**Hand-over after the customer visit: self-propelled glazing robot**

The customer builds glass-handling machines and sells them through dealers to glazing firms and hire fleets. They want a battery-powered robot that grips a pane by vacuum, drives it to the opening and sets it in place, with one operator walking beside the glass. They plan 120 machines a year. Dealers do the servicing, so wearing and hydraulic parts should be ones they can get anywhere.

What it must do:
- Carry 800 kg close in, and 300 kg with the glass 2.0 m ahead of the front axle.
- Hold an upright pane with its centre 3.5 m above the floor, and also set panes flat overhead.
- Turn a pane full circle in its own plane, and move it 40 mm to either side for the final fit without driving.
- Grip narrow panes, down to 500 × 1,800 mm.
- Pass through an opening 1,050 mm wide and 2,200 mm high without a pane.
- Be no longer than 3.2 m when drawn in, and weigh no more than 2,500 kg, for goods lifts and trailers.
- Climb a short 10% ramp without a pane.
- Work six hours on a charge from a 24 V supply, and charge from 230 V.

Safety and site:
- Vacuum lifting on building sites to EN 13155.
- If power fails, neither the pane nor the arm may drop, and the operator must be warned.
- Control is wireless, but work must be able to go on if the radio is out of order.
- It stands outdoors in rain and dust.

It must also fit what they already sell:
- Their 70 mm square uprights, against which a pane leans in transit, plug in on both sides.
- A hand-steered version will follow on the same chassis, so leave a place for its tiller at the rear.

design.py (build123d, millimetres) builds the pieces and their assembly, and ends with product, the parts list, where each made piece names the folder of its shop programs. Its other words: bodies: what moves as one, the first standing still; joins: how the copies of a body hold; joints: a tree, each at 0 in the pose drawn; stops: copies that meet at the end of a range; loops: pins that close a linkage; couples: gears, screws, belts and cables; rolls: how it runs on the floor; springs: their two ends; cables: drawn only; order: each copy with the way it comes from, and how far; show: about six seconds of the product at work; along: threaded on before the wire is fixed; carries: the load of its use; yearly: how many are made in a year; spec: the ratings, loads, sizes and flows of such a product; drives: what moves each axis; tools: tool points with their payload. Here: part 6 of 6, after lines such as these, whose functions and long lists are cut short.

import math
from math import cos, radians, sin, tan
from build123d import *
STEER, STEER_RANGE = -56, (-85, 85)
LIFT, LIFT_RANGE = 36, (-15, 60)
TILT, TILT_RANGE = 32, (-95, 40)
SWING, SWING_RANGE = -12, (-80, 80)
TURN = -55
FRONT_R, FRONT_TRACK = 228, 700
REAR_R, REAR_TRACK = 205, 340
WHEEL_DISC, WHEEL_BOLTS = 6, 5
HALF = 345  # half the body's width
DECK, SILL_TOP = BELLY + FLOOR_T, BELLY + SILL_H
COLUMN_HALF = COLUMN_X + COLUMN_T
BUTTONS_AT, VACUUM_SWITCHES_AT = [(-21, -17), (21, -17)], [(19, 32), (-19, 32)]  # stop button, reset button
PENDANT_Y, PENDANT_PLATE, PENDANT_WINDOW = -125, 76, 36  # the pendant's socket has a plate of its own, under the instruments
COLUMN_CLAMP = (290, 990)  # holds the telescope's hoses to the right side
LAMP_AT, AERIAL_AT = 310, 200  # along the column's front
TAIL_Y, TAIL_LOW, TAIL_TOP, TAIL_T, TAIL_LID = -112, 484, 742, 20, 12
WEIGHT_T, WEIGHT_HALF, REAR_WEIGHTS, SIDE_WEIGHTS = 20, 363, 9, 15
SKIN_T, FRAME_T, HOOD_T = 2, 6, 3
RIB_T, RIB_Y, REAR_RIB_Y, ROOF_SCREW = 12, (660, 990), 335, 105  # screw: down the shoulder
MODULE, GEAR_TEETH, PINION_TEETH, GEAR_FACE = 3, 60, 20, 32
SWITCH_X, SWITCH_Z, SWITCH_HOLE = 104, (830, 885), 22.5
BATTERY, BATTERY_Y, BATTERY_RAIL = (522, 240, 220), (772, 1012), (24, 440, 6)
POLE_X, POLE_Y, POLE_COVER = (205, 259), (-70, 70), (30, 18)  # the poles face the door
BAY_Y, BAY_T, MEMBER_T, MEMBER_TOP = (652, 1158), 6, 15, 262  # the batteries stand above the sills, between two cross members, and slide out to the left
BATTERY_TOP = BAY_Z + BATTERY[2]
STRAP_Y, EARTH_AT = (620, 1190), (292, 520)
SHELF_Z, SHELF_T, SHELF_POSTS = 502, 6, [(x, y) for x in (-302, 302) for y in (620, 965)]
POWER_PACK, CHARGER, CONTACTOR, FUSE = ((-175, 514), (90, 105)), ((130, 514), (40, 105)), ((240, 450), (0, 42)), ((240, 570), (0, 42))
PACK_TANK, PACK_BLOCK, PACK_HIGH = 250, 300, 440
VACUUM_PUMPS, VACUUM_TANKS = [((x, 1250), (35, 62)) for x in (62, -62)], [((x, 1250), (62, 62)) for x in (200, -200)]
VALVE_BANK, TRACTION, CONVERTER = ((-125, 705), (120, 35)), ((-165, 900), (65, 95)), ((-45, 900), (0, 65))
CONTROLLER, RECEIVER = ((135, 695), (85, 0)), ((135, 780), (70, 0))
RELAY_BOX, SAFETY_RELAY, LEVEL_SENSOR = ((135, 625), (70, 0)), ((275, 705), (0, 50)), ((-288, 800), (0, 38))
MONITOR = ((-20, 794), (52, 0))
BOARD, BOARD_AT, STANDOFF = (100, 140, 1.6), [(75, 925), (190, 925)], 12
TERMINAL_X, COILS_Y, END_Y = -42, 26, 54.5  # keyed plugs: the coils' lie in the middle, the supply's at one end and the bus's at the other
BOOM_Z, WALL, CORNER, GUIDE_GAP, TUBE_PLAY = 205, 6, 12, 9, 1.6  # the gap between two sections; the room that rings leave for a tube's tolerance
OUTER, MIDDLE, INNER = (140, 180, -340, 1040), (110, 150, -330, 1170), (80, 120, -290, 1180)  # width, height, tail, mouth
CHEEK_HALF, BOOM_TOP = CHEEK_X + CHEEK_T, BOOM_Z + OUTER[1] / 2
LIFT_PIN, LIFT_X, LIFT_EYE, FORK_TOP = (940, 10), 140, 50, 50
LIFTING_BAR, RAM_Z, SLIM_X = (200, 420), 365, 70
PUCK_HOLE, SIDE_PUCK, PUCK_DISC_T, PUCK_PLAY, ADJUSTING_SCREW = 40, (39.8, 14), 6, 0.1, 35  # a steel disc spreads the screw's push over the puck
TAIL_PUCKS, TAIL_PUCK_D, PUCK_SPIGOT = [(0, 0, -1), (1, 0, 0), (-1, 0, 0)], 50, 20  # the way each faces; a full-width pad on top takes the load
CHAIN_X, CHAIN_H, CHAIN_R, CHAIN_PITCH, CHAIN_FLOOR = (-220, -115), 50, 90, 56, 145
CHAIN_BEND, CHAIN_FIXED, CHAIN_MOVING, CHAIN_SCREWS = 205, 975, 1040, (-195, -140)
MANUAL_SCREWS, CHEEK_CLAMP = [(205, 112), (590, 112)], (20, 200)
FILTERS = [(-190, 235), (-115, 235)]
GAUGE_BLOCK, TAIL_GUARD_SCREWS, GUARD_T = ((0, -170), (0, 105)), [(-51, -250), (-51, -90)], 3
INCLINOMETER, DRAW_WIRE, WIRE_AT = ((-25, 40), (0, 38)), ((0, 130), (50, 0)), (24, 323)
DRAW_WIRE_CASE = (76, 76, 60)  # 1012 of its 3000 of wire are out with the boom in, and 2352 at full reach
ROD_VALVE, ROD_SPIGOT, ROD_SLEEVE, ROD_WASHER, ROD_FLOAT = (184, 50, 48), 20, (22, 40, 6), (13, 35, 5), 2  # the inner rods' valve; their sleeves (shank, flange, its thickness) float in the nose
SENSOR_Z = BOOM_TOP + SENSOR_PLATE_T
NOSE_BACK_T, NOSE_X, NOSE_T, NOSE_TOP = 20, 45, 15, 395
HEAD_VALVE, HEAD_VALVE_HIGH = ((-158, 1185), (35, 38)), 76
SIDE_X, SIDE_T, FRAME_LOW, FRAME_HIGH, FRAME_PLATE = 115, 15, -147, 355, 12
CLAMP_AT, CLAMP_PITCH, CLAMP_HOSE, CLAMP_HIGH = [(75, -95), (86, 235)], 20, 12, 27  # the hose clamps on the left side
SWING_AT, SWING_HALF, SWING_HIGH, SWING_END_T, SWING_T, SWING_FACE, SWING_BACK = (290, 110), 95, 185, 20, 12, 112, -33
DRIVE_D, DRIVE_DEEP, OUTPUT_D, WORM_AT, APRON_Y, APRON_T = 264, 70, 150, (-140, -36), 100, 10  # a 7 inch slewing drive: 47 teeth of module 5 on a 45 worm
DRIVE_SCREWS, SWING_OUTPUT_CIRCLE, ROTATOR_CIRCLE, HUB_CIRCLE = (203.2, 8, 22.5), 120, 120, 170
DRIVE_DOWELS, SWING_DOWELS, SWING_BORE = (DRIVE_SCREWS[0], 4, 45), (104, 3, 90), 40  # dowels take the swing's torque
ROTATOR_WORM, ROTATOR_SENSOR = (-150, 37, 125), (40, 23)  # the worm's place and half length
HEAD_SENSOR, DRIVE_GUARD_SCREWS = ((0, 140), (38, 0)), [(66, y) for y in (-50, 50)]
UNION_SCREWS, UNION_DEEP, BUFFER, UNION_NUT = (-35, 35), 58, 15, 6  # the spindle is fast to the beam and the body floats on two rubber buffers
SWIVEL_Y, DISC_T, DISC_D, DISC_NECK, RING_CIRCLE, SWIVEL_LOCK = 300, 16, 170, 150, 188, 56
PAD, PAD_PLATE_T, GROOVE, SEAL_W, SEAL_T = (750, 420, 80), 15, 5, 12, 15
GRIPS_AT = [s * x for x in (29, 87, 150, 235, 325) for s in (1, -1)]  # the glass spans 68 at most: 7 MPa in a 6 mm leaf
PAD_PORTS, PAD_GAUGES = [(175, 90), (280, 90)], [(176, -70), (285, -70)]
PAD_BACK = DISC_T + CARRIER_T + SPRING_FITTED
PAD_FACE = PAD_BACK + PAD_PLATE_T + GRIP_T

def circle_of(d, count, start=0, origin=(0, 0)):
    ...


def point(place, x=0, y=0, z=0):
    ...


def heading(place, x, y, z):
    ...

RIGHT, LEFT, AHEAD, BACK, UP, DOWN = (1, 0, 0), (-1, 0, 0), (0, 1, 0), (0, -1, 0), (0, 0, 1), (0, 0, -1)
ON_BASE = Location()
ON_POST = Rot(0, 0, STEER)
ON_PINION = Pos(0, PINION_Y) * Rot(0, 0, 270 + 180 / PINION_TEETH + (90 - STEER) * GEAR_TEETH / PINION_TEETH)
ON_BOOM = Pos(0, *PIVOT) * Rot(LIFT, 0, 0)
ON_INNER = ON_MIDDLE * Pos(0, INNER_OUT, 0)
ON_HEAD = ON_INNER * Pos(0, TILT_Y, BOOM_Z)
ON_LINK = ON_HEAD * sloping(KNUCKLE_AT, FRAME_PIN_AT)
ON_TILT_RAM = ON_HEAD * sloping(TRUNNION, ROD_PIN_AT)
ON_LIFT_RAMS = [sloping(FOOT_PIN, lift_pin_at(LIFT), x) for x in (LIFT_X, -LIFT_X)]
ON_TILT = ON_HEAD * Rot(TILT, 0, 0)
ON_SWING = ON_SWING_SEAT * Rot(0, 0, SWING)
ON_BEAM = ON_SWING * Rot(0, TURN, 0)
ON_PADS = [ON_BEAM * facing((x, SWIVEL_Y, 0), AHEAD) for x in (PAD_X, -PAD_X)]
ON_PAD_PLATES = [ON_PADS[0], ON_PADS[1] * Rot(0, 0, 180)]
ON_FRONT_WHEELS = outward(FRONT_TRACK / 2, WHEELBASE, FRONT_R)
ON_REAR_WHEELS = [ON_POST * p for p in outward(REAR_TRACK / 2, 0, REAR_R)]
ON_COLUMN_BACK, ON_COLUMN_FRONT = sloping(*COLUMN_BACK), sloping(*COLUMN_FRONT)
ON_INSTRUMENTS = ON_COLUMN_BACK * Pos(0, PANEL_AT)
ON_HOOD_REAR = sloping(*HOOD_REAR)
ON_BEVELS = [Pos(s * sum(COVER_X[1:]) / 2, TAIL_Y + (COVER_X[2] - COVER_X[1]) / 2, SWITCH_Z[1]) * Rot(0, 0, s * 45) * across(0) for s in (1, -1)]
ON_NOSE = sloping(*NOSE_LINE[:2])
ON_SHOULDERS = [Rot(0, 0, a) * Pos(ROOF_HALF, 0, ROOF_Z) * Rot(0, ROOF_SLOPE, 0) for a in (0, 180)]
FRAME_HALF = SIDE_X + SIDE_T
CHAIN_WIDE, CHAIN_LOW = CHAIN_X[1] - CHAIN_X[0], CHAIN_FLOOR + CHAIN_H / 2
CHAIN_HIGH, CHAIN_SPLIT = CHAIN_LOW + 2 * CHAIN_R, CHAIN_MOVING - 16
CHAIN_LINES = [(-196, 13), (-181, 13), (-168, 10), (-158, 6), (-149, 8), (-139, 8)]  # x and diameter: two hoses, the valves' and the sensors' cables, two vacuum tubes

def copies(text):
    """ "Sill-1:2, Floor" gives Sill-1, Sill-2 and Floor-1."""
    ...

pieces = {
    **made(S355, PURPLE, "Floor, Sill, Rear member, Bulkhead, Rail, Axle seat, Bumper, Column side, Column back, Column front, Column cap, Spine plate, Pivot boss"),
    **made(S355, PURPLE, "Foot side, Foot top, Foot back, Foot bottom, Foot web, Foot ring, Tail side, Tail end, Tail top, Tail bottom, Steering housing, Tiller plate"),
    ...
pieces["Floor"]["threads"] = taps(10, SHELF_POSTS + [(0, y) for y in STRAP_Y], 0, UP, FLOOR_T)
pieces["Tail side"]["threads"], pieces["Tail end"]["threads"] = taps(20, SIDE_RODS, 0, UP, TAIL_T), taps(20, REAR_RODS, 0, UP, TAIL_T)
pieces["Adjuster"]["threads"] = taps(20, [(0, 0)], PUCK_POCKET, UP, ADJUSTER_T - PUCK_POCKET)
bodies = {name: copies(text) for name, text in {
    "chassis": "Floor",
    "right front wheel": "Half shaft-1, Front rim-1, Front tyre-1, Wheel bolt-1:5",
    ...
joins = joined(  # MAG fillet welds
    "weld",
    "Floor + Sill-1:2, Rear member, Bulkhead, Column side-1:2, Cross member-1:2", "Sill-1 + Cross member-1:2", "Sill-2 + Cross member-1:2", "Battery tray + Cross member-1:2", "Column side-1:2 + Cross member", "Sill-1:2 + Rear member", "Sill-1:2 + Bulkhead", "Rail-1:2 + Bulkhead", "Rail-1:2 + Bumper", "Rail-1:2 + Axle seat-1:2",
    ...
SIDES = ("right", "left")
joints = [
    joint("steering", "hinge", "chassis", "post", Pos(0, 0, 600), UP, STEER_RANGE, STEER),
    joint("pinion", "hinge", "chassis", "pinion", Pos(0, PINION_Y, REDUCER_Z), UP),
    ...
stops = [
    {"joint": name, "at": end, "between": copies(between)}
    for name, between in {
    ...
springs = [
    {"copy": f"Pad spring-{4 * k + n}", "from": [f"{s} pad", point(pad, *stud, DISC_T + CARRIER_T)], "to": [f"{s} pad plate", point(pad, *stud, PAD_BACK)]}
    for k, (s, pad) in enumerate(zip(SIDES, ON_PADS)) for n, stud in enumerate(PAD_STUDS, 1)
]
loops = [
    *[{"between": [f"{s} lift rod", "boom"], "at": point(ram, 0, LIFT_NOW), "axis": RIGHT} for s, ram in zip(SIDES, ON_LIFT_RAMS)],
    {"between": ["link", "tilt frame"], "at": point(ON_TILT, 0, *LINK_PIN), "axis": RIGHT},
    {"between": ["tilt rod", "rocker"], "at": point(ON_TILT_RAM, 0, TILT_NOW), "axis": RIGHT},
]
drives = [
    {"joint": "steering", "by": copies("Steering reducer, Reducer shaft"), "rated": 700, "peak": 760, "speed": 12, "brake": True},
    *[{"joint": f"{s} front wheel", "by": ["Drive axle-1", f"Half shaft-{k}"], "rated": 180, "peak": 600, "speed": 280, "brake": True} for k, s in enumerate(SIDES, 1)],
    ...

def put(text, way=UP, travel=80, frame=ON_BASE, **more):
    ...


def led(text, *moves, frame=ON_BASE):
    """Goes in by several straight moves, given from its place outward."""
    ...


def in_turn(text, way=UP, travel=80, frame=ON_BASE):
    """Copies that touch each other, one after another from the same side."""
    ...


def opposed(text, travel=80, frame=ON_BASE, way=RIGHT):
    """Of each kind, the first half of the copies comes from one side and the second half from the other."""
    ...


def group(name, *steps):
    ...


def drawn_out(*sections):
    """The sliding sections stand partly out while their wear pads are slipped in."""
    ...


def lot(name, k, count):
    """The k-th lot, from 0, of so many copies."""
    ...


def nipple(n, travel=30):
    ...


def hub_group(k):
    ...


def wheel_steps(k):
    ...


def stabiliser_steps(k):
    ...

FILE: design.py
def guide_steps(k, section, travel, aside):
    """A section goes into the mouth of the outer (0) or the middle (1) one. The side pucks are set in from within, and pushed back while its tail passes."""
    name, steps, sunk = ("Outer", "Middle")[k], [], {}
    for hand, s in enumerate((1, -1)):
        for text in (lot(piece, 2 * k + hand, 2) for piece in ("Puck disc", "Side puck")):
            steps.append(led(text, (-30 * s, 0, 0), (0, 120, 0), frame=ON_BOOM))
            sunk |= dict.fromkeys(copies(text), [s * (GUIDE_GAP - PUCK_PLAY), 0, 0])
    return [
        *steps, put(section, AHEAD, travel, ON_BOOM, aside=sunk), *[put(f"{name} {piece}-1:2", AHEAD, 120, ON_BOOM, aside=aside) for piece in ("shim", "wear pad")],
        *opposed(lot("Peg screw", k, 4), 28, ON_BOOM, UP), *opposed(f"{lot('Adjusting screw', k, 4)}, {lot('Adjusting nut', k, 4)}", 60, ON_BOOM),
    ]


def tail_steps(k):
    """The pad and pucks on the tail of the middle (0) or the inner (1) section, each on its shims."""
    name = ("Outer", "Middle")[k]
    pucks = [put(f"{piece}-{k * len(TAIL_PUCKS) + n}", way, 30, ON_BOOM) for n, way in enumerate(TAIL_PUCKS, 1) for piece in ("Puck shim", "Tail puck")]
    return [put(lot("Pad dowel", k, 2), UP, 30, ON_BOOM), *in_turn(f"{name} shim-3, {name} wear pad-3", UP, 30, ON_BOOM), *pucks]


def pad_steps(k):
    n, pad = k + 1, ON_PADS[k]
    return [
        group(
            f"{SIDES[k]} pad plate", put(f"Pad plate-{n}"), put(f"Outer seal-{n}, Inner seal-{n}, {lot('Grip strip', k, len(GRIPS_AT))}", UP, 40, pad),
            put(f"{lot('Pad gauge', k, 2)}, {lot('Gauge foot', k, 2)}, {lot('Pad port', k, 2)}", DOWN, 40, pad), put(lot("Gauge screw", k, 4), DOWN, 40, pad),
        ),
        group(
            f"{SIDES[k]} pad", put(f"Swivel disc-{n}"), put(lot("Saddle cheek", k, 2), DOWN, 40, pad), put(f"Swivel ring-{n}", DOWN, 130, pad), put(f"Pad carrier-{n}", UP, 40, pad),
            put(lot("Ring screw", k, 6), DOWN, 40, pad), put(f"Plunger body-{n}, Plunger pin-{n}", DOWN, 120, pad),
            *[put(lot(name, k, 4), UP, 60, pad) for name in ("Pad guide", "Pad sleeve", "Pad spring")], put(f"@{SIDES[k]} pad plate", UP, 60, pad),
            put(lot("Pad washer", k, 4), DOWN, 40, pad), put(lot("Pad bolt", k, 4), DOWN, 80, pad),
        ),
        put(f"@{SIDES[k]} pad", UP, 120, pad), put(lot("Saddle bolt", k, 2), BACK, 100, pad), put(lot("Saddle nut", k, 2), AHEAD, 30, pad),
    ]


chassis_steps = [
    put("Floor"), *opposed("Sill-1:2"), put("Rear member", BACK), *in_turn("Bulkhead, Rail-1:2", AHEAD), put("Axle seat-1:2", UP, 250), put("Bumper", AHEAD),
    put("Column side-1"), *in_turn("Column back, Column front, Column cap, Spine plate", LEFT), put("Column side-2", LEFT), put("Pivot boss", RIGHT, 150),
    *opposed("Foot ring-1:2, Foot bottom-1:2, Foot back-1:2, Foot web-1:2, Foot side-1:2"), put("Foot top-1:2"),
    *opposed("Tail side-1:2"), put("Tail end", BACK), put("Tail bottom", DOWN), put("Tail top", BACK, 400), put("Steering housing", UP, 300), put("Tiller plate, Reducer stand-1:2"), put("Tiller socket", BACK),
    put("Lashing lug-1:2, Rear doubler-1:2", BACK), *in_turn("Cross member-1:2, Battery tray", UP, 150), *opposed("Hood frame-1:2, Socket spacer-1:2, Socket-1:2, Socket band-1:4, Arm stop-1:2, Stabiliser lug-1:2", 120),
    led("Right rear wall, Left rear wall", (0, 240, 0), (0, 0, 30), (0, 210, 0), (0, 0, 600)), put("Roof rib-1:2, Rear rib-1:2, Nose bar-1:2", UP, 150),
    put("Wall trim-1:2", UP, 20, ON_HOOD_REAR), put("Column trim", UP, 20, ON_COLUMN_BACK), put("Bulkhead trim", AHEAD, 30),
    *opposed("Pivot bush-1:2"), nipple(1, 65), nipple(9), put("Hose clamp-3", RIGHT, 30), put("Clamp screw-3", RIGHT, 40), put("Shackle-1:2", DOWN), *opposed("Shackle pin-1:2"),
]
running_gear_steps = [
    put("Drive axle, Half shaft-1:2", DOWN, 300), put("Axle bolt-1:8"),
    *[step for k, wheel in enumerate(ON_FRONT_WHEELS) for step in (put(f"Front rim-{k + 1}, Front tyre-{k + 1}", UP, 200, wheel), put(lot("Wheel bolt", k, WHEEL_BOLTS), UP, 100, wheel))],
    hub_group(0), hub_group(1),
    group("post", put("Steering post"), put("Rear axle", RIGHT, 270, ON_POST), put("Brace lug", BACK, 40, ON_POST), put("Brace pin-1, Brace pin-3", RIGHT, 110, ON_POST),
          put("Brace plate-1", RIGHT, 40, ON_POST), put("Brace pin-2", LEFT, 40, ON_POST), put("Brace plate-2", LEFT, 40, ON_POST), *opposed("Brace screw-1:6", 40, ON_POST), put("Post screw", BACK, 50, ON_POST),
          *in_turn("Post seal, Post cone-1", UP, 360), put("@right hub", UP, 100, ON_REAR_WHEELS[0]), *wheel_steps(0), put("@left hub", UP, 100, ON_REAR_WHEELS[1]), *wheel_steps(1)),
    *opposed("Post cup-1:2", way=DOWN), put("@post", DOWN, 360), put("Post cone-2", UP, 110), led("Gear key", (7, 0, 0), (0, 0, 90), frame=ON_POST), put("Gear seal", UP, 110),
    *in_turn("Steering gear, Post nut", UP, 200),
    group("steering drive", put("Steering reducer, Reducer shaft"), put("Gear guard", DOWN), put("Pinion key", RIGHT, 30, ON_PINION), *in_turn("Steering pinion, Pin washer-11, Pin screw-11", DOWN)),
    put("Reducer dowel-1:2"), led("@steering drive", (0, 0, 150), (0, -100, 100)), put("Reducer screw-1:4", UP, 130),
]
BETWEEN_RIBS, OVER_BAY = sum(RIB_Y) / 2, MEMBER_TOP - DECK + 4
hood_steps = [
    led("Vacuum pump-1:2, Vacuum tank-1:2", (0, 0, OVER_BAY), (0, BETWEEN_RIBS - VACUUM_TANKS[0][0][1], 0), (0, 0, 700)),
    led("Power pack, Charger, Contactor, Main fuse", (0, 0, OVER_BAY), (0, BETWEEN_RIBS - POWER_PACK[0][1], 0), (0, 0, 700)),
    led("Floor screw-1:4", (0, 0, 400), (-400, 0, 0)), led("Floor screw-5:12", (0, 0, 400), (400, 0, 0)), led("Floor screw-13:28", (0, 0, 400), (0, -420, 0), (0, 0, 400)),
    put("Earth terminal", UP, 30), put("Earth screw", UP, 30), put("Strap rod-1, Shelf rod-1:4", UP, 700), led("Strap rod-2", (0, 0, 30), (0, 60, 0), (0, 0, 700)), put("Shelf post-1:4", UP, 700),
    led("Battery-2", (0, -BATTERY[1], 0), (-650, 0, 0)), put("Battery-1", LEFT, 650), put("Battery rail-1:3", UP, 260), put("Rail screw-1:6", UP, 260),
    led("Battery strap", (0, 0, 70), (150, 0, 0), (0, -190, 0), (400, 0, 0)), put("Rod nut-1:2", UP, 30),
    group("shelf", put("Shelf"), put("Standoff-1:12", DOWN, 30), put("Driver board-1:2"), put("Board screw-1:12"),
          put("Valve bank, Traction controller, Converter, Machine controller, Radio receiver, Relay box, Safety relay, Vacuum monitor, Inclinometer-3, Board cover"), put("Shelf screw-1:22, Board cover screw-1:4")),
    led("@shelf", (0, 0, 30), (700, 0, 0)), put("Rod nut-3:6", UP, 400),
    group("door", put("Door"), put("Hinge socket-1:2", RIGHT), put("Latch body-1:2, Latch handle-1:2", RIGHT), put("Latch nut-1:2", LEFT)),
    group("right panel", put("Right panel"), put("Hinge pin-1:2", RIGHT), led("@door", (0, 0, 21), (0, 6, 0), (80, 0, 0)), put("Latch cam-1:2", LEFT), put("Cam screw-1:2", LEFT),
          put("Charging panel, Isolator", LEFT), put("Window screw-1:6", RIGHT)),
    put("@right panel", RIGHT), put("Left panel", LEFT), put("Right front panel, Left front panel", UP, 500),
    *[led(f"Vent cover-{n}", (4 * s, 0, 0), (0, 0, 400)) for n, s in ((1, 1), (2, -1))], *opposed("Panel screw-1:38, Vent screw-1:10", 30),
    put("Access plate", UP, 20, ON_HOOD_REAR), put("Panel screw-39:42", UP, 20, ON_HOOD_REAR),

    led("Roof", (0, 260, 0), (0, 0, 100)), put("Roof seal-1:2", AHEAD, 220), put("Hood nose"), *[put(lot("Roof screw", k, 3), UP, 30, shoulder) for k, shoulder in enumerate(ON_SHOULDERS)], put("Roof screw-7:12", UP, 30, ON_NOSE),
    put("Control lid"), put("Lid screw-1:4"), put("Gland cover, Tiller screw-1:4", BACK), put("Gland screw-1:2", BACK, 30),
    group("right cover", put("Right cover"), put("Stop button-1, Buzzer", BACK), put("Switch nut-1:2", AHEAD, 60)), put("@right cover", RIGHT, 120),
    group("left cover", put("Left cover"), put("Key switch, Battery meter", BACK), put("Switch nut-3:4", AHEAD, 60)), put("@left cover", LEFT, 120), put("Cover screw-1:6"),
    *[put(f"Cover plug-{n}", UP, 20, bevel) for n, bevel in enumerate(ON_BEVELS, 1)],
    group("pendant socket", put("Pendant plate"), put("Pendant socket", UP, 60, ON_INSTRUMENTS), put("Switch nut-7", DOWN, 60, ON_INSTRUMENTS)),
    led("@pendant socket", (0, 0, 33), (0, 150, 0), (0, 0, 150), frame=ON_INSTRUMENTS),
    group("instruments", put("Instrument plate"), put("Stop button-2, Reset button, Vacuum switch-1:2", UP, 60, ON_INSTRUMENTS), put("Switch nut-5:6", DOWN, 60, ON_INSTRUMENTS)),
    put("@instruments", UP, 80, ON_INSTRUMENTS), put("Instrument screw-1:8", UP, 20, ON_INSTRUMENTS), put("Status lamp, Aerial", DOWN, 60, ON_COLUMN_FRONT), put("Handset tray", LEFT), put("Tray screw-1:2", LEFT, 30),
]
ballast_steps = [
    group("ledge", put("Ballast ledge"), *opposed("Ledge ear-1:2", 30), put("Ledge bar", DOWN, 40), *opposed("Ledge bar bolt-1:2", 30)),
    put("@ledge", BACK, 100), put("Ledge bolt-1:3", DOWN, 35), put("Rear rod-1:2", BACK), *opposed("Side rod-1:4"), *in_turn(f"Rear weight-1:{REAR_WEIGHTS}", BACK, 250),
    *in_turn(lot("Side weight", 0, SIDE_WEIGHTS), RIGHT, 360), *in_turn(lot("Side weight", 1, SIDE_WEIGHTS), LEFT, 360),
    put("Ballast washer-1:2", BACK), put("Ballast nut-1:2", BACK), *opposed("Ballast washer-3:6, Ballast nut-3:6"), *stabiliser_steps(0), *stabiliser_steps(1),
]
inner_steps = [
    put("Inner boom"), put("Nose back", AHEAD, 40, ON_BOOM), put("Nose plate-1:2", AHEAD, 40, ON_BOOM), put("Guide sleeve-1:2", RIGHT, 200), put("Valve shelf", UP, 40, ON_BOOM),
    put("Bar bush-1, Bar bush-3", RIGHT), put("Bar bush-2, Bar bush-4", LEFT), nipple(2), nipple(3), *tail_steps(1), put("Rod sleeve-1:2", BACK, 30, ON_BOOM),
]
middle_steps = [
    put("Middle boom"), put("Collar", AHEAD, 150, ON_BOOM), *opposed("Adjuster-5:8"), *opposed("Pad doubler-3:4", 30, ON_BOOM, UP), put("Middle ring", AHEAD, 40, ON_BOOM), *tail_steps(0),
    led("Inner barrel-1:2, Inner rod-1:2", (0, -200, 0), (0, 0, 150), frame=ON_BOOM), put("Neck nut-1:2", AHEAD, 180, ON_BOOM), put("Rod valve", AHEAD, 80, ON_BOOM),
    *guide_steps(1, "@inner section", 1500, drawn_out(inner_steps)), *opposed("Sleeve washer-1:2", 50, ON_BOOM), put("Sleeve screw-1:2", AHEAD, 70, ON_BOOM),
]
boom_steps = [
    group("inner section", *inner_steps), group("middle section", *middle_steps),
    group(
        "boom", put("Outer boom"), put("Sensor plate", UP, 30, ON_BOOM), *opposed("Pad doubler-1:2", 30, ON_BOOM, UP), *opposed("Cheek-1:2, Cheek boss-1:2, Fork boss-1:2, Fork top-1:2, Fork ear-1:2, Adjuster-1:4"), put("Fork spacer", DOWN, 100, ON_BOOM),
        *in_turn("Tail plate, Rating plate", BACK, 40, ON_BOOM), put("Rating screw-1:4", BACK, 20, ON_BOOM), put("Lifting bar", RIGHT, 200),
        put("Outer ring", AHEAD, 40, ON_BOOM), *guide_steps(0, "@middle section", 1400, drawn_out(inner_steps, middle_steps)),
        put("Middle barrel, Middle rod", UP, 150, ON_BOOM), led("Middle rod screw", (0, 50, 0), (0, 0, 200), frame=ON_BOOM), put("Ram pin", RIGHT, 200), *opposed("Pin washer-3:4, Pin screw-3:4"),
        put("Gauge block, Inclinometer, Length sensor", UP, 60, ON_BOOM), put("Sensor screw-1:6", UP, 30, ON_BOOM), *in_turn("Gauge guard, Side guard", UP, 130, ON_BOOM), put("Guard screw-1:2", UP, 30, ON_BOOM),
        put("Hose tray, Manual tube, Vacuum filter-1:2, Hose clamp-4", RIGHT), put("Cheek screw-5:10, Clamp screw-4", RIGHT, 40), put("Chain tray", LEFT), put("Cheek screw-1:4", LEFT, 30),
        led("Energy chain, Chain end", (0, -45, 0), (0, 0, 300), frame=ON_BOOM), led("Chain screw-3:4", (0, 0, 70), (-200, 0, 0), frame=ON_BOOM), put("Chain nut-1:2", DOWN, 20, ON_BOOM), put("Chain screw-1:2", UP, 30, ON_BOOM),
        put("Head valve bank", UP, 60, ON_BOOM), put("Valve screw-1:4", UP, 30, ON_BOOM), put("Valve guard", UP, 130, ON_BOOM), put("Guard screw-3:4", UP, 30, ON_BOOM),
    ),
    put("@boom", UP, 250, ON_BOOM), put("Pivot pin", RIGHT, 220), *opposed("Keeper-1:2, Keeper screw-1:4, Pivot bolt-1:2", 40),
    put("Lift barrel-1:2, Lift rod-1:2", AHEAD, 150), put("Foot pin", RIGHT, 430), put("Lift pin", RIGHT, 380), *opposed("Pin washer-1:2, Pin screw-1:2, Eye washer-1:2, Eye bolt-1:2", 40),
]
head_steps = [
    put("Shift barrel, Shift rod", RIGHT, 200), put("Shift screw-1:2", RIGHT, 40),
    group("carriage", put("Cross plate"), put("End plate-1:2", BACK, 40, ON_HEAD), put("Carriage arm-1:2", AHEAD, 40, ON_HEAD), put("Tilt boss", RIGHT, 220), *opposed("Bar bush-5:6"), nipple(4)),
    put("@carriage", AHEAD, 250, ON_HEAD), put("Guide bar-1:2", RIGHT, 360), *[step for k in (0, 1) for step in opposed(f"{lot('Bar washer', k, 2)}, {lot('Bar screw', k, 2)}", 40)], put("Rod screw", RIGHT, 50),
    group("rocker", put("Rocker boss"), *opposed("Rocker plate-1:2, Pin bush-1:2"), nipple(5)), put("@rocker", UP, 400, ON_HEAD), put("Rocker pin", RIGHT, 170), *opposed("Pin washer-5:6, Pin screw-5:6", 40),
    put("Tilt barrel, Tilt rod", UP, 150, ON_HEAD), *opposed("Stub pin-1:2, Stub screw-1:4", 60),
    group("link", put("Tilt link"), *opposed("Pin bush-3:4, Link bush-1:2"), nipple(6), nipple(7)), put("@link", AHEAD, 100, ON_LINK), put("Knuckle pin-1:2", RIGHT, 100),
    *opposed("Pin washer-7:8, Pin screw-7:8, Pin washer-9:10, Pin screw-9:10", 30),
    group(
        "tilt frame", put("Tilt bottom"), put("Tilt apron", DOWN, 40, ON_TILT), put("Tilt side-1:2", UP, 40, ON_TILT), put("Tilt top", UP, 40, ON_TILT),
        put("Link boss-1:2, Knee strip-1:2, Swing stop-1:2", BACK, 200, ON_TILT), put("Drive dowel-1:4", DOWN, 40, ON_TILT), put("Swing drive, Swing output", DOWN, 100, ON_TILT),
        *[led(f"Swing drive screw-{n}", (0, 0, 40), (0, math.copysign(350, y), 0), frame=ON_TILT) for n, (_, y) in enumerate(circle_of(*DRIVE_SCREWS), 1)], put("Drive guard", DOWN, 40, ON_TILT), put("Drive guard screw-1:2", DOWN, 30, ON_TILT), put("Inclinometer-2", BACK, 200, ON_TILT), put("Sensor screw-7:8", UP, 30, ON_TILT),
    ),
    put("@tilt frame", AHEAD, 200, ON_TILT), put("Tilt pin-1:2", RIGHT, 280), *opposed("Bar washer-5:6, Bar screw-5:6, Bar washer-7:8, Bar screw-7:8", 40),
    put("Hose clamp-1:2", LEFT, 30), put("Clamp screw-1:2", LEFT, 40),
    group(
        "swing frame", put("Swing channel"), put("Swing top", UP, 40, ON_SWING), put("Swing bottom", DOWN, 40, ON_SWING), *in_turn("Swing boss, Pin bush-5", UP, 40, ON_SWING), nipple(8),
        put("Rotator dowel-1:2", AHEAD, 30, ON_SWING), put("Rotator, Rotator output", AHEAD, 40, ON_SWING), put("Rotator screw-1:6, Union buffer-1:2", BACK, 40, ON_SWING),
        put("Rotary union, Union spindle", BACK, 200, ON_SWING), put("Union screw-1:2", BACK, 30, ON_SWING),
    ),
    put("@swing frame", AHEAD, 250, ON_TILT), put("Stub pin-3", UP, 60, ON_TILT), put("Stub screw-5:6", UP, 40, ON_TILT),
    *[led(f"{name}-{n}", (0, 0, 55), (0, -60 - y, 0), (-400, 0, 0), frame=ON_SWING)
      for name, circle in (("Swing dowel", SWING_DOWELS), ("Swing screw", (SWING_OUTPUT_CIRCLE, 6))) for n, (_, y) in enumerate(circle_of(*circle), 1)],
    group("beam", put("Hub plate"), put("Beam", AHEAD, 40, ON_BEAM), put("Rotator dowel-3:4", BACK, 30, ON_BEAM)), put("@beam", AHEAD, 120, ON_BEAM), put("Hub screw-1:6, Union nut", AHEAD, 50, ON_BEAM),
    *pad_steps(0), *pad_steps(1), put("Stop bolt-1:2", UP, 80, ON_BEAM), put("Stop nut-1:2", DOWN, 30, ON_BEAM), led("Handset", (0, 0, 35), (-300, 0, 0)), put("Pane, Pane edge", AHEAD, 100, ON_BEAM),
]
order = chassis_steps + running_gear_steps + hood_steps + ballast_steps + boom_steps + head_steps


# ======== Cables and hoses
# Rails: 24 V from two 12 V 195 Ah batteries in series. Through the 250 A fuse, the isolator and the contactor: power pack (120 A) and traction controller
#   (100 A, 330 A peak), on 35 mm2. Through the 30 A control fuse, on 6 mm2: the relay box. The key switch (2 A fuse) carries only the coil of its 40 A relay, 0.1 A.
#   Behind that relay, each on a fuse of its own and live after a stop: machine controller (2 A on 5), converter (1 A on 5), safety relay (5 A on 10), the key's signal to the vacuum monitor (on 2).
#   Straight from the battery, ahead of isolator, control fuse and key: the vacuum monitor's two channels, each with its pump (2.5 A) and its vacuum switch on a 10 A fuse of its own.
#   12 V 5 A from the converter: radio receiver and the sensors. 230 V through the charging panel's breaker and 6.3 A fuse, earthed to the chassis: the charger, which gives 25 A through the 30 A charging fuse.
# Travel: traction controller to the axle's motor by two 25 mm2 leads, and to its brake and speed sensor by a 6-core cable.
# Steering, lift, middle stage, head supply: driver board 1 to the valve bank's eight coils (0.8 A each); two hoses from each section to its motor or cylinders.
# Inner stage, side shift, tilt, swing, rotation: driver board 2 to the head bank's four selector coils, through the energy chain.
# The overload cut-out in the machine controller reads the lift cylinders' pressure, the boom's angle and length, the head's tilt, swing and rotation, the steering angle and the chassis's lean.
#   It stops the swing short of its stops, and limits swing and steering together under load. A sensor that reads under 4 mA, or less wire than with the boom in, allows only the way back.
#   It keeps the beam 40 clear of the swing motor and of the boom: swung more than 50 degrees to the right, the beam may not turn to between 35 and 85 degrees, or half a turn on,
#   and standing there it may not swing past 50. With the head tilted more than 60 degrees down, the swing ends at 50 on both sides.
#   It halts the lift at 45 degrees, before the tail comes within 100 of the control box. The last 15 take a fresh command, held down, and run at 1 degree a second (6 mm/s at the tail) with the buzzer on.
# Stop: both buttons and the stop of the control in use are wired, in two channels, to the safety relay. Its contacts feed the contactor's coil and both driver boards:
#   the valves centre and the brake falls in. It closes again at the reset button, if the contactor's auxiliary contact shows that open. The controller only reads its state.
# Radio or pendant: the key's two changeover contacts put either the receiver's stop relay or the pendant's stop button into both channels, and the controller obeys only that one.
#   The socket's 12 poles: 4 to the safety relay for the stop, 4 to the controller for supply and bus, 2 to the relay box for the two release buttons, and 2 spare.
# Vacuum: two circuits, each a pump, a tank, a filter and a valve, through the chain, the swing drive and the rotary union to one chamber of each pad.
#   Each circuit's switch senses on the pads' side of all valves. Short of -65 kPa the monitor sounds the buzzer, and the controller bars lifting.
#   The key wakes both channels, and each stays on for as long as its pads hold vacuum, whatever the key does. If either loses its supply then, the monitor's own cell sounds the buzzer.
#   At -65 kPa and a friction of 0.5, both circuits hold 2.1 times 800 kg upright and one alone 1.05 times. On sites EN 13155 asks twice the load of each, or a second holding device:
#   the cut-out bars lifting more than 420 kg until the operator confirms that the machine's round slings lie round the pane and are choked round the beam.
#   Each release valve has its own lead, and opens only if the receiver's two-button relay or the pendant's two buttons give it +24 V and the controller's output for that circuit gives it 0 V.

POWER, HOSE, THIN_HOSE, TUBE, LOOM, LEAD, MAINS, EARTH, COAX = 12, 13, 11, 8, 10, 6, 8, 4, 5
RED = "#b02018 rubber"
CHAIN_ENTRY = [(CHAIN_FIXED + 40, CHAIN_LOW - 86), (CHAIN_FIXED + 83, CHAIN_LOW - 43), (CHAIN_FIXED + 40, CHAIN_LOW)]


def on(body, frame, *stations):
    """Stations (x, y, z) or (x, y, z, way) of a cable on one body."""
    return [(body, Vector(point(frame, *s[:3])), Vector(heading(frame, *s[3])) if s[3:] else None) for s in stations]


def base(*stations):
    return on("chassis", ON_BASE, *stations)


def boom(*stations):
    return on("boom", ON_BOOM, *stations)


def nose(*stations):
    return on("inner section", ON_INNER, *stations)


def carriage(*stations):
    return on("carriage", ON_HEAD, *stations)


def tilted(*stations):
    return on("tilt frame", ON_TILT, *stations)


def backward(leg):
    return [(body, here, None if way is None else -way) for body, here, way in reversed(leg)]


def cable(d, *legs, finish="black rubber"):
    """Where a station names no way, the cable runs on the circle through it and its neighbours."""
    stations = [station for leg in legs for station in leg]
    through = []
    for k, (body, here, way) in enumerate(stations):
        if way is None:
            before, after = here - stations[k - 1][1], stations[k + 1][1] - here
            way = (before / before.length**2 + after / after.length**2).normalized()
        through.append([body, [round(v, 2) for v in here], [round(v, 4) for v in way]])
    return {"d": d, "finish": finish, "through": through}


def arch(d, a, b, top, finish="black rubber"):
    """From one upright terminal over to another."""
    return cable(d, base((*a, UP), ((a[0] + b[0]) / 2, (a[1] + b[1]) / 2, top), (*b, DOWN)), finish=finish)


def plug(unit, high, x=0, y=0):
    return (unit[0][0] + x, unit[0][1] + y, SHELF_Z + SHELF_T + high + 10)


def controller_pin(k):
    return plug(CONTROLLER, 45, 13 * (k // 3) - 52, 8 * (k % 3) - 8)


def relay_pin(k):
    return plug(RELAY_BOX, 45, 14 * (k // 2) - 35, 10 * (k % 2) - 5)


def safety_pin(k):
    return plug(SAFETY_RELAY, 45, 11 * (k // 3) - 22, 8 * (k % 3) - 8)


def monitor_pin(k):
    return plug(MONITOR, 45, 11 * (k // 3) - 16, 8 * (k % 3) - 8)


def terminal(board, y, inward=True):
    """On a driver board's row of terminals; the second board is turned round."""
    hand = 1 - 2 * board
    return (BOARD_AT[board][0] + hand * TERMINAL_X, BOARD_AT[board][1] + hand * y, SHELF_Z + STANDOFF + BOARD[2] + 6, (hand if inward else -hand, 0, 0))


def valve_port(section, x, y):
    return (VALVE_BANK[0][0] + 46 * section - 69 + x, VALVE_BANK[0][1] + y, SHELF_Z + SHELF_T + 74, UP)


def through_wall(x, z):
    return base((x, 400, z, BACK), (x, 298, z, BACK))


def through_chain(x):
    """Forward under the chain's tray, into the chain, round its bend and out of its moving end."""
    entry = [(x, *p, way) for p, way in zip(CHAIN_ENTRY, (AHEAD, UP, BACK))]
    bend = [(x, CHAIN_BEND, CHAIN_LOW, BACK), (x, CHAIN_BEND - CHAIN_R, CHAIN_LOW + CHAIN_R, UP), (x, CHAIN_BEND, CHAIN_HIGH, AHEAD)]
    return boom((x, 330, 85, AHEAD), *entry, *bend) + nose((x, CHAIN_MOVING + 15, CHAIN_HIGH, AHEAD), (x, 1104, 396, (0, 1, 5)))


def to_nose(x):
    """Out of the hood, in a loop behind the column, and along the boom."""
    return through_wall(x + 30, 718) + base((x, 215, 775), (x - 45, 65, 875), (x - 45, 15, 1010, UP), (x - 25, 85, 1160)) + boom((x, 20, 40)) + through_chain(x)


def to_head_bank(x):
    return to_nose(x) + nose((x, HEAD_VALVE[0][1] - 28, 445, AHEAD))


def to_boom_top(k):
    """Out of the hood and up the right of the column and the cheek; the leads lie in two rows."""
    x, z = 7 * (k // 3), 7 * (k % 3)
    return through_wall(92 + x, 708 + z) + base((93 + x, 240 + z, 810, UP), (91 + x, 228 + z, 1020)) + boom((118 + x, z - 82, 10), (108 + x, z - 30, 250))


def column_way(start, k):
    """From a plug on the shelf into the column, at its own height in one of two lanes."""
    lane, k = divmod(k, 12)
    return base((*start, UP), (0.7 * start[0], 0.7 * start[1] + 150, 630 + 4 * k), (8 - 10 * lane, 500, 645 + 5 * k), (-10 * lane, 400, 675 + 5 * k))


def to_cover(k, aside=0):
    """Out of the column's back, and round the steering gear to a switch of the right (0, 1) or the left (2, 3) cover."""
    s, z = 1 - 2 * (k // 2), SWITCH_Z[k % 2]
    return on("chassis", Pos(aside, 0, 0), (0, 265, 792 + 8 * k, BACK), (s * 12, 228, 794 + 7 * k), (s * 108, 190, 800 + 4 * k), (s * 130, 60, z - 20), (s * SWITCH_X, TAIL_Y + 34, z, BACK))


def to_instrument(x, y, deep):
    return on("chassis", ON_INSTRUMENTS, (x, y - 130, -100), (x, y - 35, -75), (x, y, -deep, UP))


def to_column_front(y, x):
    return on("chassis", ON_COLUMN_FRONT, (x, 60, 60), (x, y - 40, 50), (0, y, 8, DOWN))


def gauge_port(x, z):
    return boom((x + 28, -30, z + 18), (x, GAUGE_BLOCK[0][1] + 92, z, BACK))


def round_tilt_pin(k):
    """From the chain's end over the head bank, and in a loop to the tilt frame's left side."""
    return nose((-95 + 10 * k, 1112, 480), (-78 + 9 * k, 1200, 505), (-130, 1330, 458 + 12 * k)) + carriage((-205 + 9 * k, -30, 125)) + tilted((-191 + 9 * k, 85, 10), (-185 + 9 * k, 85, -100))


def head_port(x, z):
    return nose((HEAD_VALVE[0][0] + x, HEAD_VALVE[0][1] + 28, NOSE_TOP + 8 + z, AHEAD))


def through_clamp(which, k, way):
    (y, z), rise = CLAMP_AT[which], way[2]
    return tilted(*[(-FRAME_HALF - CLAMP_HOSE, y + CLAMP_PITCH * (k - 0.5), z + rise * end, way) for end in (-18, 18)])


def along_clamp(body, frame, x, at, k, way):
    """Through a clamp on the right side, whose holes lie along y."""
    return on(body, frame, *[(x + CLAMP_HOSE, at[0] + way[1] * end, at[1] + CLAMP_PITCH * (0.5 - k) * way[1], way) for end in (-18, 18)])


TERMINAL_Z, OVER_STRAP, POLE_SIDE = BATTERY_TOP + 9, BATTERY_TOP + 21, POLE_COVER[0] / 2
PLUS, LINK_OUT, LINK_IN, MINUS = [y + dy for y in BATTERY_Y for dy in POLE_Y]
FUSE_IN, FUSE_OUT = [(FUSE[0][0], FUSE[0][1] + y, DECK + 50) for y in (20, -20)]
SMALL_FUSES = [(FUSE[0][0] + x, FUSE[0][1] + y, DECK + 36) for y in (-4, 4) for x in (-10, 10)]  # charging, controls, and the two vacuum circuits
CONTACTOR_IN, CONTACTOR_OUT = [(CONTACTOR[0][0], CONTACTOR[0][1] + y, DECK + 112) for y in (14, -14)]
ISOLATOR_BACK, PANEL_BACK, PACK_TOP, CHARGER_TOP = HALF - SKIN_T - 55, HALF - SKIN_T - 45, DECK + PACK_HIGH, DECK + 190
WORM_Y, WORM_Z = SWING_AT[0] + WORM_AT[0], FRAME_LOW + WORM_AT[1]

supply_cables = [
    cable(POWER, base((240, LINK_OUT + POLE_SIDE, TERMINAL_Z, AHEAD), (240, LINK_IN - POLE_SIDE, TERMINAL_Z, AHEAD)), finish=RED),
    cable(POWER, base((240, PLUS - POLE_SIDE, TERMINAL_Z, BACK), (240, 650, TERMINAL_Z, BACK), (*FUSE_IN[:2], 410, DOWN), (*FUSE_IN, DOWN)), finish=RED),
    cable(POWER, base((*FUSE_OUT, UP), (236, 545, 560, UP), (ISOLATOR_BACK, 544, 615, RIGHT)), finish=RED),
    cable(POWER, base((ISOLATOR_BACK, 516, 615, LEFT), (236, 505, 555, DOWN), (*CONTACTOR_IN, DOWN)), finish=RED),
    cable(POWER, base((*CONTACTOR_OUT, UP), (215, 425, 540, UP), (140, 430, 615, LEFT), (-65, 435, 626, LEFT), (-125, 450, 636), (-185, 495, PACK_TOP, DOWN)), finish=RED),
    cable(POWER, base((*CONTACTOR_OUT, UP), (200, 470, 540), (130, 600, 680), (-60, 810, 685), (*plug(TRACTION, 65, 45), DOWN)), finish=RED),
    cable(POWER, base((POLE_X[0], MINUS + 6, TERMINAL_Z, LEFT), (60, MINUS, 540), (-150, 990, 665), (*plug(TRACTION, 65, -45), DOWN))),
    cable(POWER, base((222, MINUS + POLE_SIDE, TERMINAL_Z, AHEAD), (150, 1155, 510, LEFT), (-190, 1100, 600), (-275, 900, 655), (-215, 620, 665), (-195, 535, PACK_TOP, DOWN))),
    *[cable(LOOM, base((*plug(TRACTION, 65, x), UP), (-130 + x, 1010, 650), (10 + x, 1220, 520), (50 + x, 1340, 425, AHEAD), (60 + x, 1400, 424, AHEAD), (62 + x, 1445, FRONT_R + 150, DOWN)), finish=finish) for x, finish in ((-15, RED), (0, "black rubber"))],
    cable(LEAD, base((*plug(TRACTION, 65, 20), UP), (-105, 1010, 645), (25, 1220, 520), (62, 1340, 423, AHEAD), (76, 1400, 424, AHEAD), (82, 1445, FRONT_R + 150, DOWN))),
    cable(MAINS, base((PANEL_BACK, 650, 625, LEFT), (190, 585, 570), (110, 480, CHARGER_TOP, DOWN))),
    cable(EARTH, base((PANEL_BACK, 615, 600, LEFT), (272, 585, 550), (EARTH_AT[0], EARTH_AT[1] + 18, DECK + 2, DOWN)), finish="#9ab020 plastic"),
    cable(LEAD, base((150, 570, CHARGER_TOP, UP), (190, 570, 375, RIGHT), (228, 570, 330, DOWN), (*SMALL_FUSES[0], DOWN)), finish=RED),
    cable(LEAD, base((110, 590, CHARGER_TOP, UP), (110, 620, 455), (105, 700, OVER_STRAP, AHEAD), (125, 1000, OVER_STRAP), (POLE_X[0], MINUS - 8, TERMINAL_Z, RIGHT))),
    cable(LEAD, base((*SMALL_FUSES[1], UP), (222, 575, 530), (195, 598, 600), (*relay_pin(10), DOWN)), finish=RED),
    cable(LEAD, base((248, MINUS + POLE_SIDE, TERMINAL_Z, AHEAD), (245, 1135, 530, UP), (225, 1020, 680), (195, 700, 650), (*relay_pin(11), DOWN))),
    arch(LEAD, relay_pin(5), controller_pin(9), 600, RED), arch(LEAD, relay_pin(9), safety_pin(0), 612, RED), arch(LEAD, relay_pin(1), plug(CONVERTER, 40, -8), 655, RED),
    *[cable(LEAD, base((*SMALL_FUSES[2 + k], UP), (202 + 8 * k, 584, 530), (150, 612 + 8 * k, 650), (30, 735 + 8 * k, 645), (*monitor_pin(9 + k), DOWN)), finish=RED) for k in (0, 1)],
    cable(LEAD, base((236, MINUS + POLE_SIDE, TERMINAL_Z, AHEAD), (233, 1135, 530, UP), (200, 1020, 675), (45, 850, 655), (*monitor_pin(11), DOWN))),
    *[cable(LEAD, base((*monitor_pin(5 - 3 * k), UP), (x / 2 - 10, 900, 690), (x, 1200, 560), (x, 1272, DECK + 110, DOWN))) for k, ((x, _), _) in enumerate(VACUUM_PUMPS)],
]
stop_cables = [
    cable(LEAD, column_way(safety_pin(3), 0), to_cover(0)),
    *[cable(LEAD, column_way(safety_pin(1 + 3 * k), 6 + k), to_instrument(*place, 31)) for k, place in enumerate(BUTTONS_AT)],
    cable(LEAD, column_way(safety_pin(9), 16), to_cover(2, -7)), cable(LEAD, column_way(safety_pin(10), 18), to_instrument(7, PENDANT_Y, 31)),
    arch(LEAD, plug(RECEIVER, 50, 38), safety_pin(2), 610), arch(LEAD, safety_pin(7), controller_pin(25), 605),
    cable(LEAD, base((*safety_pin(6), UP), (265, 630, 615), (258, 490, 420), (255, 450, DECK + 95, DOWN))),
    cable(LEAD, base((*safety_pin(5), UP), (160, 840, 660), (5, 975, 615), (-12, 981, 549, DOWN), terminal(0, END_Y)), finish=RED),
    cable(LEAD, base((*safety_pin(8), UP), (275, 775, 620), (278, 845, 585), (276, 868, 544), terminal(1, END_Y)), finish=RED),
]
control_cables = [
    cable(LEAD, base((*controller_pin(10), UP), (60, 680, 690), (-100, 590, 680), (-150, 535, PACK_TOP, DOWN))),
    arch(LEAD, controller_pin(11), plug(TRACTION, 65, 32), 670), arch(LEAD, controller_pin(2), plug(LEVEL_SENSOR, 40), 712),
    arch(LEAD, plug(CONVERTER, 40, 8), plug(RECEIVER, 50, -38), 635), arch(LEAD, plug(RECEIVER, 50, 20), controller_pin(15), 610), arch(LEAD, plug(RECEIVER, 50), relay_pin(4), 630),
    cable(LEAD, base((*controller_pin(17), UP), (70, 790, 635), (-12, 835, 580), (-9, 865, 539), terminal(0, -END_Y))),
    cable(LEAD, base((*controller_pin(26), UP), (215, 850, 650), (268, 975, 615), (277, 981, 549, DOWN), terminal(1, -END_Y))),
    *[cable(LOOM, base(terminal(0, y, False), (-8, 925 + y, 564, UP), (-60, 870 + 2 * y, 655 + y), (x, 748, 584, DOWN))) for x, y in ((-148, COILS_Y), (-56, -COILS_Y))],
    *[cable(LEAD, column_way(start, k), to_cover(k)) for k, start in enumerate((monitor_pin(0), relay_pin(0), controller_pin(3)), 1)],
    cable(LEAD, column_way(controller_pin(4), 4), base((0, 275, 824, BACK), (-25, 224, 826), (-90, 226, 830, LEFT), (-120, 204, 845), (-85, 183, 860, RIGHT))),
    cable(LEAD, column_way(controller_pin(5), 5), to_instrument(0, PENDANT_Y, 31)), cable(LEAD, column_way(relay_pin(7), 14), to_instrument(-7, PENDANT_Y, 31)),
    arch(LEAD, relay_pin(3), monitor_pin(7), 660, RED), arch(LEAD, monitor_pin(8), controller_pin(6), 625),
    *[cable(LEAD, column_way(monitor_pin(3 + 3 * k), 8 + k), to_instrument(x, y - 6, 25)) for k, (x, y) in enumerate(VACUUM_SWITCHES_AT)],
    cable(LEAD, column_way(controller_pin(8), 10), to_column_front(LAMP_AT, 8)), cable(COAX, column_way(plug(RECEIVER, 50, -20), 11), to_column_front(AERIAL_AT, -8)),
    cable(LOOM, base(terminal(1, COILS_Y, False), (283, 880, 580), (180, 800, 690), (-70, 600, 705)), to_head_bank(CHAIN_LINES[2][0])),
    # One cable serves the head's three sensors. It is looped on from the swing's to the tilt's, and through the swing drive's bore to the rotation's.
    cable(LEAD, base((*controller_pin(0), UP), (-40, 590, 700)), to_nose(CHAIN_LINES[3][0]), round_tilt_pin(0), tilted((-178, WORM_Y - 14, WORM_Z + 14), (-128, WORM_Y, WORM_Z - 6, RIGHT))),
    cable(LEAD, tilted((-128, WORM_Y, WORM_Z + 8, LEFT), (-160, WORM_Y, WORM_Z + 45, UP), (-158, 124, -60), (-122, 114, -20, RIGHT), (-75, 118, -22), (-22, 136, -42), (*HEAD_SENSOR[0], FRAME_LOW + FRAME_PLATE + 50, DOWN))),
    cable(LEAD, tilted((-128, WORM_Y + 10, WORM_Z, LEFT), (-152, WORM_Y + 25, WORM_Z - 32), (-125, 225, -258), (-45, 272, -262), (-12, SWING_AT[0], -222, UP)),
          on("swing frame", ON_SWING, (0, -12, -160, UP), (-28, 2, -112), (-80, 7, -105, LEFT), (-106, 38, -115), (-105, 105, -132), (ROTATOR_WORM[0] + ROTATOR_SENSOR[0] / 2, SWING_FACE + ROTATOR_WORM[1], -137, LEFT))),
    cable(LEAD, base((*controller_pin(16), UP), (130, 580, 700)), to_boom_top(1), boom((50, 20, 393), (*INCLINOMETER[0], SENSOR_Z + 50, DOWN))),
    cable(LEAD, base((*controller_pin(22), UP), (140, 580, 690)), to_boom_top(2), boom((60, 75, 418), (*DRAW_WIRE[0], SENSOR_Z + DRAW_WIRE_CASE[2] + 10, DOWN))),
    cable(1, boom((WIRE_AT[0], DRAW_WIRE[0][1] + DRAW_WIRE_CASE[1] / 2, WIRE_AT[1], AHEAD)), nose((WIRE_AT[0], INNER[3], WIRE_AT[1], AHEAD)), finish="steel"),  # the length sensor's own wire, which it winds in
    *[cable(LEAD, base((*relay_pin(6 + 2 * k), UP), (130 + 10 * k, 545, 690)), to_boom_top(3 * k), gauge_port(44 + 12 * k, 328)) for k in (0, 1)],
    *[cable(LEAD, base((*controller_pin(18 + k), UP), (25 + 20 * s, 590, 665), (s * 40, 490, 745, UP), (s * 42, 515, 850)), on(f"{SIDES[k]} lift barrel", ram, (-s * 80, 215, 20), (-s * 40, 315, 55), (-s * 16, 355, 48, AHEAD)))
      for k, (s, ram) in enumerate(zip((1, -1), ON_LIFT_RAMS))],
]
hoses = [
    cable(HOSE, base((-120, 569, DECK + PACK_BLOCK, UP), (-100, 585, 610), (-55, 655, 660), (VALVE_BANK[0][0] + 102, 705, 582, DOWN))),
    cable(HOSE, base((-205, 669, 530, BACK), (-222, 615, 530), (-255, 578, 470, DOWN), (-255, 578, DECK + PACK_TANK, DOWN))),
    *[cable(HOSE, base(valve_port(0, 20 * k - 10, 0), (-185 + 20 * k, 655, 680), (x + 25, 540, 712)), to_head_bank(x)) for k, (x, _) in enumerate(CHAIN_LINES[:2])],
    *[cable(THIN_HOSE, base(valve_port(3, 10 * s, 20 * k - 10), (s * (12 + 16 * k) - 22, 610, 665), (s * (12 + 16 * k), 485, 755, UP), (s * (14 + 18 * k), 560, 845)), on(f"{side_name} lift barrel", ram, (-s * 95, 250 + 30 * k, -60), (-s * 22, 380 + 40 * k, 62, (s, 0, 0))))
      for side_name, s, ram in zip(SIDES, (1, -1), ON_LIFT_RAMS) for k in (0, 1)],
    # The pilot line that opens both counterbalance valves together
    cable(TUBE, on("right lift barrel", ON_LIFT_RAMS[0], (-22, 436, 46, LEFT), (-LIFT_X, 490, 46, LEFT)), on("left lift barrel", ON_LIFT_RAMS[1], (22, 436, 46, LEFT))),
    *[cable(THIN_HOSE, base(valve_port(1, 20 * k - 10, 0), (-60, 670 + 14 * k, 680), (120 + 14 * k, 560, 700)), through_wall(146 + 14 * k, 712), base((152 + 25 * k, 225, 752), (155 + 30 * k, 183, 823, UP))) for k in (0, 1)],
    # The telescope's hoses leave the column's front, and loop round the pivot from a clamp on the column to one on the cheek.
    *[cable(THIN_HOSE, base(valve_port(2, 20 * k - 10, 0), (-20, 660 + 14 * k, 700), (22, 520 + 12 * k, 720), (41, 470 + 12 * k, 790, UP), (43, 512 + 12 * k, 870), (66, 470 + 8 * k, 962 + 14 * k)),
            along_clamp("chassis", ON_BASE, COLUMN_HALF, COLUMN_CLAMP, k, BACK), base((96, 120 + 14 * k, 1000 + 14 * k)), boom((100, 16 * k - 165, 60), (98, 14 * k - 72, 150 - 8 * k)),
            along_clamp("boom", ON_BOOM, CHEEK_HALF, CHEEK_CLAMP, k, AHEAD), boom(*way))
      for k, way in enumerate((
          [(112, 125, 270), (114, 150, 400), (108, 260, 470), (72, 385, 455), (22, 455, 418, LEFT)],
          [(112, 205, 184, AHEAD), (120, 680, 184, AHEAD), (125, 790, 300), (85, 780, 415), (22, 775, 418, LEFT)],
      ))],
    *[cable(LOOM, nose(*port, (-58, 1154 - 20 * k, RAM_Z + ROD_VALVE[2] / 2, DOWN))) for k, port in enumerate(([(-113, 1185, 439, RIGHT)], [(-113, 1161, 472, RIGHT)]))],
    *[cable(LOOM, head_port(22 + 14 * k, 26), nose((-85 + 30 * k, 1275, 425), (x, 1286, 345, DOWN), (x, 1286, 278, DOWN), (x, 1261, 226, (0, -1, -1)))) for k, x in enumerate((-25, 25))],
    *[cable(THIN_HOSE, head_port(22 + 14 * k, 52), nose((-145 + 14 * k, 1310, 510), (-175 + 14 * k, 1260, 610)), on("tilt barrel", ON_TILT_RAM, (-150, -130 - 30 * k, 15), (-92, -160 - 40 * k, 4, RIGHT))) for k in (0, 1)],

    # The head's lines loop round the tilt pin and are clamped to the left side; the rotator's arch over the swing frame.
    *[cable(THIN_HOSE, head_port(14 * k - 8, 52), carriage((-168 + 13 * k, -190, 170), (-162 + 13 * k, -95 - 10 * k, -5)), tilted((-158 + 8 * k, 5, -58 - 6 * k), (-150, 72 + 14 * k, 30, UP), (-150, 74 + 16 * k, 130, UP)), through_clamp(1, k, UP),
            tilted((-115, 115 + 18 * k, 425), (-20, 235 + 14 * k, 470 + 12 * k)), on("swing frame", ON_SWING, (-95 - 14 * k, 110, 345), (-141 - 18 * k, 149, 269, DOWN))) for k in (0, 1)],
    *[cable(THIN_HOSE, head_port(14 * k - 36, 26), carriage((-200 + 13 * k, -170, 250), (-186 + 13 * k, -25, 160)), tilted((-172 + 6 * k, 72 + 16 * k, 10)), through_clamp(0, k, DOWN),
            tilted((-142, 92 + 18 * k, -205), *[(x, WORM_Y + 28 + 14 * k, WORM_Z - 44, RIGHT) for x in (-50, 182)])) for k in (0, 1)],
]
vacuum_lines = [
    *[arch(TUBE, (pump[0][0] * 1.4, 1272, DECK + 110), (*tank[0], DECK + 345), 545) for pump, tank in zip(VACUUM_PUMPS, VACUUM_TANKS)],
    *[cable(LEAD, backward(to_boom_top(4 + k) + gauge_port(22 + 10 * k, 346)), base((70 + 7 * k, 540, 690 + 7 * k, LEFT), (8, 480, 700 + 7 * k), (0, 400, 735 + 5 * k)), to_instrument(x, y + 7, 25)) for k, (x, y) in enumerate(VACUUM_SWITCHES_AT)],
    *[cable(TUBE, base((tank[0][0], tank[0][1] - 10, DECK + 338, BACK), (tank[0][0] * 0.8, 1060, 630), (120, 700, 712 - 10 * k)), through_wall(110, 722 - 12 * k), base((118 + 10 * k, 238, 810, UP), (122 + 10 * k, 270, 990), (130 + 10 * k, 226, 1068, BACK), (135 + 10 * k, 178, 1015, DOWN), (135 + 10 * k, 130, 965, BACK), (128 + 6 * k, 82, 1015, UP)),
            boom((CHEEK_HALF + 18, y, z - 80, UP))) for k, (tank, (y, z)) in enumerate(zip(VACUUM_TANKS, FILTERS))],
    *[cable(TUBE, boom((CHEEK_HALF + 18, y, z + 85, UP), (CHEEK_HALF - 7, y, z + 110, LEFT), (66, y, z + 110, LEFT))) for y, z in FILTERS],
    *[cable(TUBE, boom((-12 + 20 * k, -78, 338, AHEAD), (-45 + 10 * k, -20 + 10 * k, 355), (-110, 10 + 10 * k, 325), (x + 25, 20, 200), (x, 140, 90)), through_chain(x), round_tilt_pin(k + 1),
            tilted((-165 + 9 * k, 185, -245), (-50, 275 + 12 * k, -274), (0, 284 + 12 * k, -225, UP)),
            on("swing frame", ON_SWING, (12 * k - 6, 0, -160, UP), (12 * k - 6, -5, -47, UP), (24 * k - 12, SWING_FACE - SWING_T - UNION_DEEP, 0, AHEAD))) for k, (x, _) in enumerate(CHAIN_LINES[4:])],
    # Each pad's tubes end in a loop, which pays out when the pad is bolted on further out.
    *[cable(TUBE, on("beam", ON_BEAM, (10 * s, 259 + 9 * k, 0, (s, 0, 0)), (200 * s, 260 + 9 * k, -30 * s), (380 * s, 240, -(170 + 20 * k) * s)), on(f"{side_name} pad plate", plate, (x + 40, y + 100 + 20 * k, -60), (x + 110, y + 55, -50), (x + 55, y, -25), (x, y, PAD_BACK - 22, UP)))
      for side_name, s, plate in zip(SIDES, (1, -1), ON_PAD_PLATES) for k, (x, y) in enumerate(PAD_PORTS)],
]
cables = supply_cables + stop_cables + control_cables + hoses + vacuum_lines

# Air is drawn from each chamber through its pad plate, to 0.75 bar below the air round it. From there on it runs, as all the oil does, in bought hoses and units
flows = [{"of": "air", "bar": 0.75, "in": point(plate, *p, PAD_BACK + PAD_PLATE_T - 1), "out": point(plate, *p, PAD_BACK - 20), "bore": 4} for plate in ON_PAD_PLATES for p in PAD_PORTS]


def driven(distance):
    return {"roll": distance, **{f"{s} rear wheel": round(math.degrees(distance / REAR_R), 1) for s in SIDES}}


show = [
    {"move": {"steering": -STEER, "lift": 15 - LIFT, "tilt": -15 - TILT, "swing": -SWING, "rotation": -90 - TURN}, "seconds": 2},
    {"move": driven(700), "seconds": 1.2},
    {"move": {"middle stage": 420, "inner stage": 360, "lift": 22 - LIFT, "tilt": -22 - TILT}, "seconds": 1.3},
    {"move": {"side shift": 45, "swing": 15 - SWING}, "seconds": 0.7},
    {"move": {"side shift": -45, "swing": -SWING}, "seconds": 0.7},
    {"move": {**driven(0), "middle stage": 0, "inner stage": 0, "side shift": 0, "rotation": -TURN}, "seconds": 1.3},
    {"move": {"steering": 0, "lift": 0, "tilt": 0, "swing": 0, "rotation": 0}, "seconds": 1.5},
]

product = {
    "name": "Self-propelled glazing robot, 800 kg",
    "yearly": 120,
    "pieces": pieces,
    "bodies": bodies,
    "joins": joins,
    "joints": joints,
    "stops": stops,
    "springs": springs,
    "loops": loops,
    "couples": [{"follows": "pinion", "drive": "steering", "ratio": -GEAR_TEETH / PINION_TEETH, "between": ["Steering pinion-1", "Steering gear-1"]}],
    "drives": drives,
    "tools": [{"on": "Beam-1", "at": point(ON_BEAM, 0, SWIVEL_Y + PAD_FACE), "payload_kg": 800}],
    "rolls": {"along": AHEAD, "wheels": [[f"{s} front wheel", f"Front tyre-{k}"] for k, s in enumerate(SIDES, 1)]},
    "cables": cables,
    "order": order,
    "show": show,
    "carries": [{"on": copies("Pad plate-1:2"), "newtons": 7850}],
    "spec": {"grams": 2190000, "volts": 24, "run_hours": 6, "flows": flows},
}
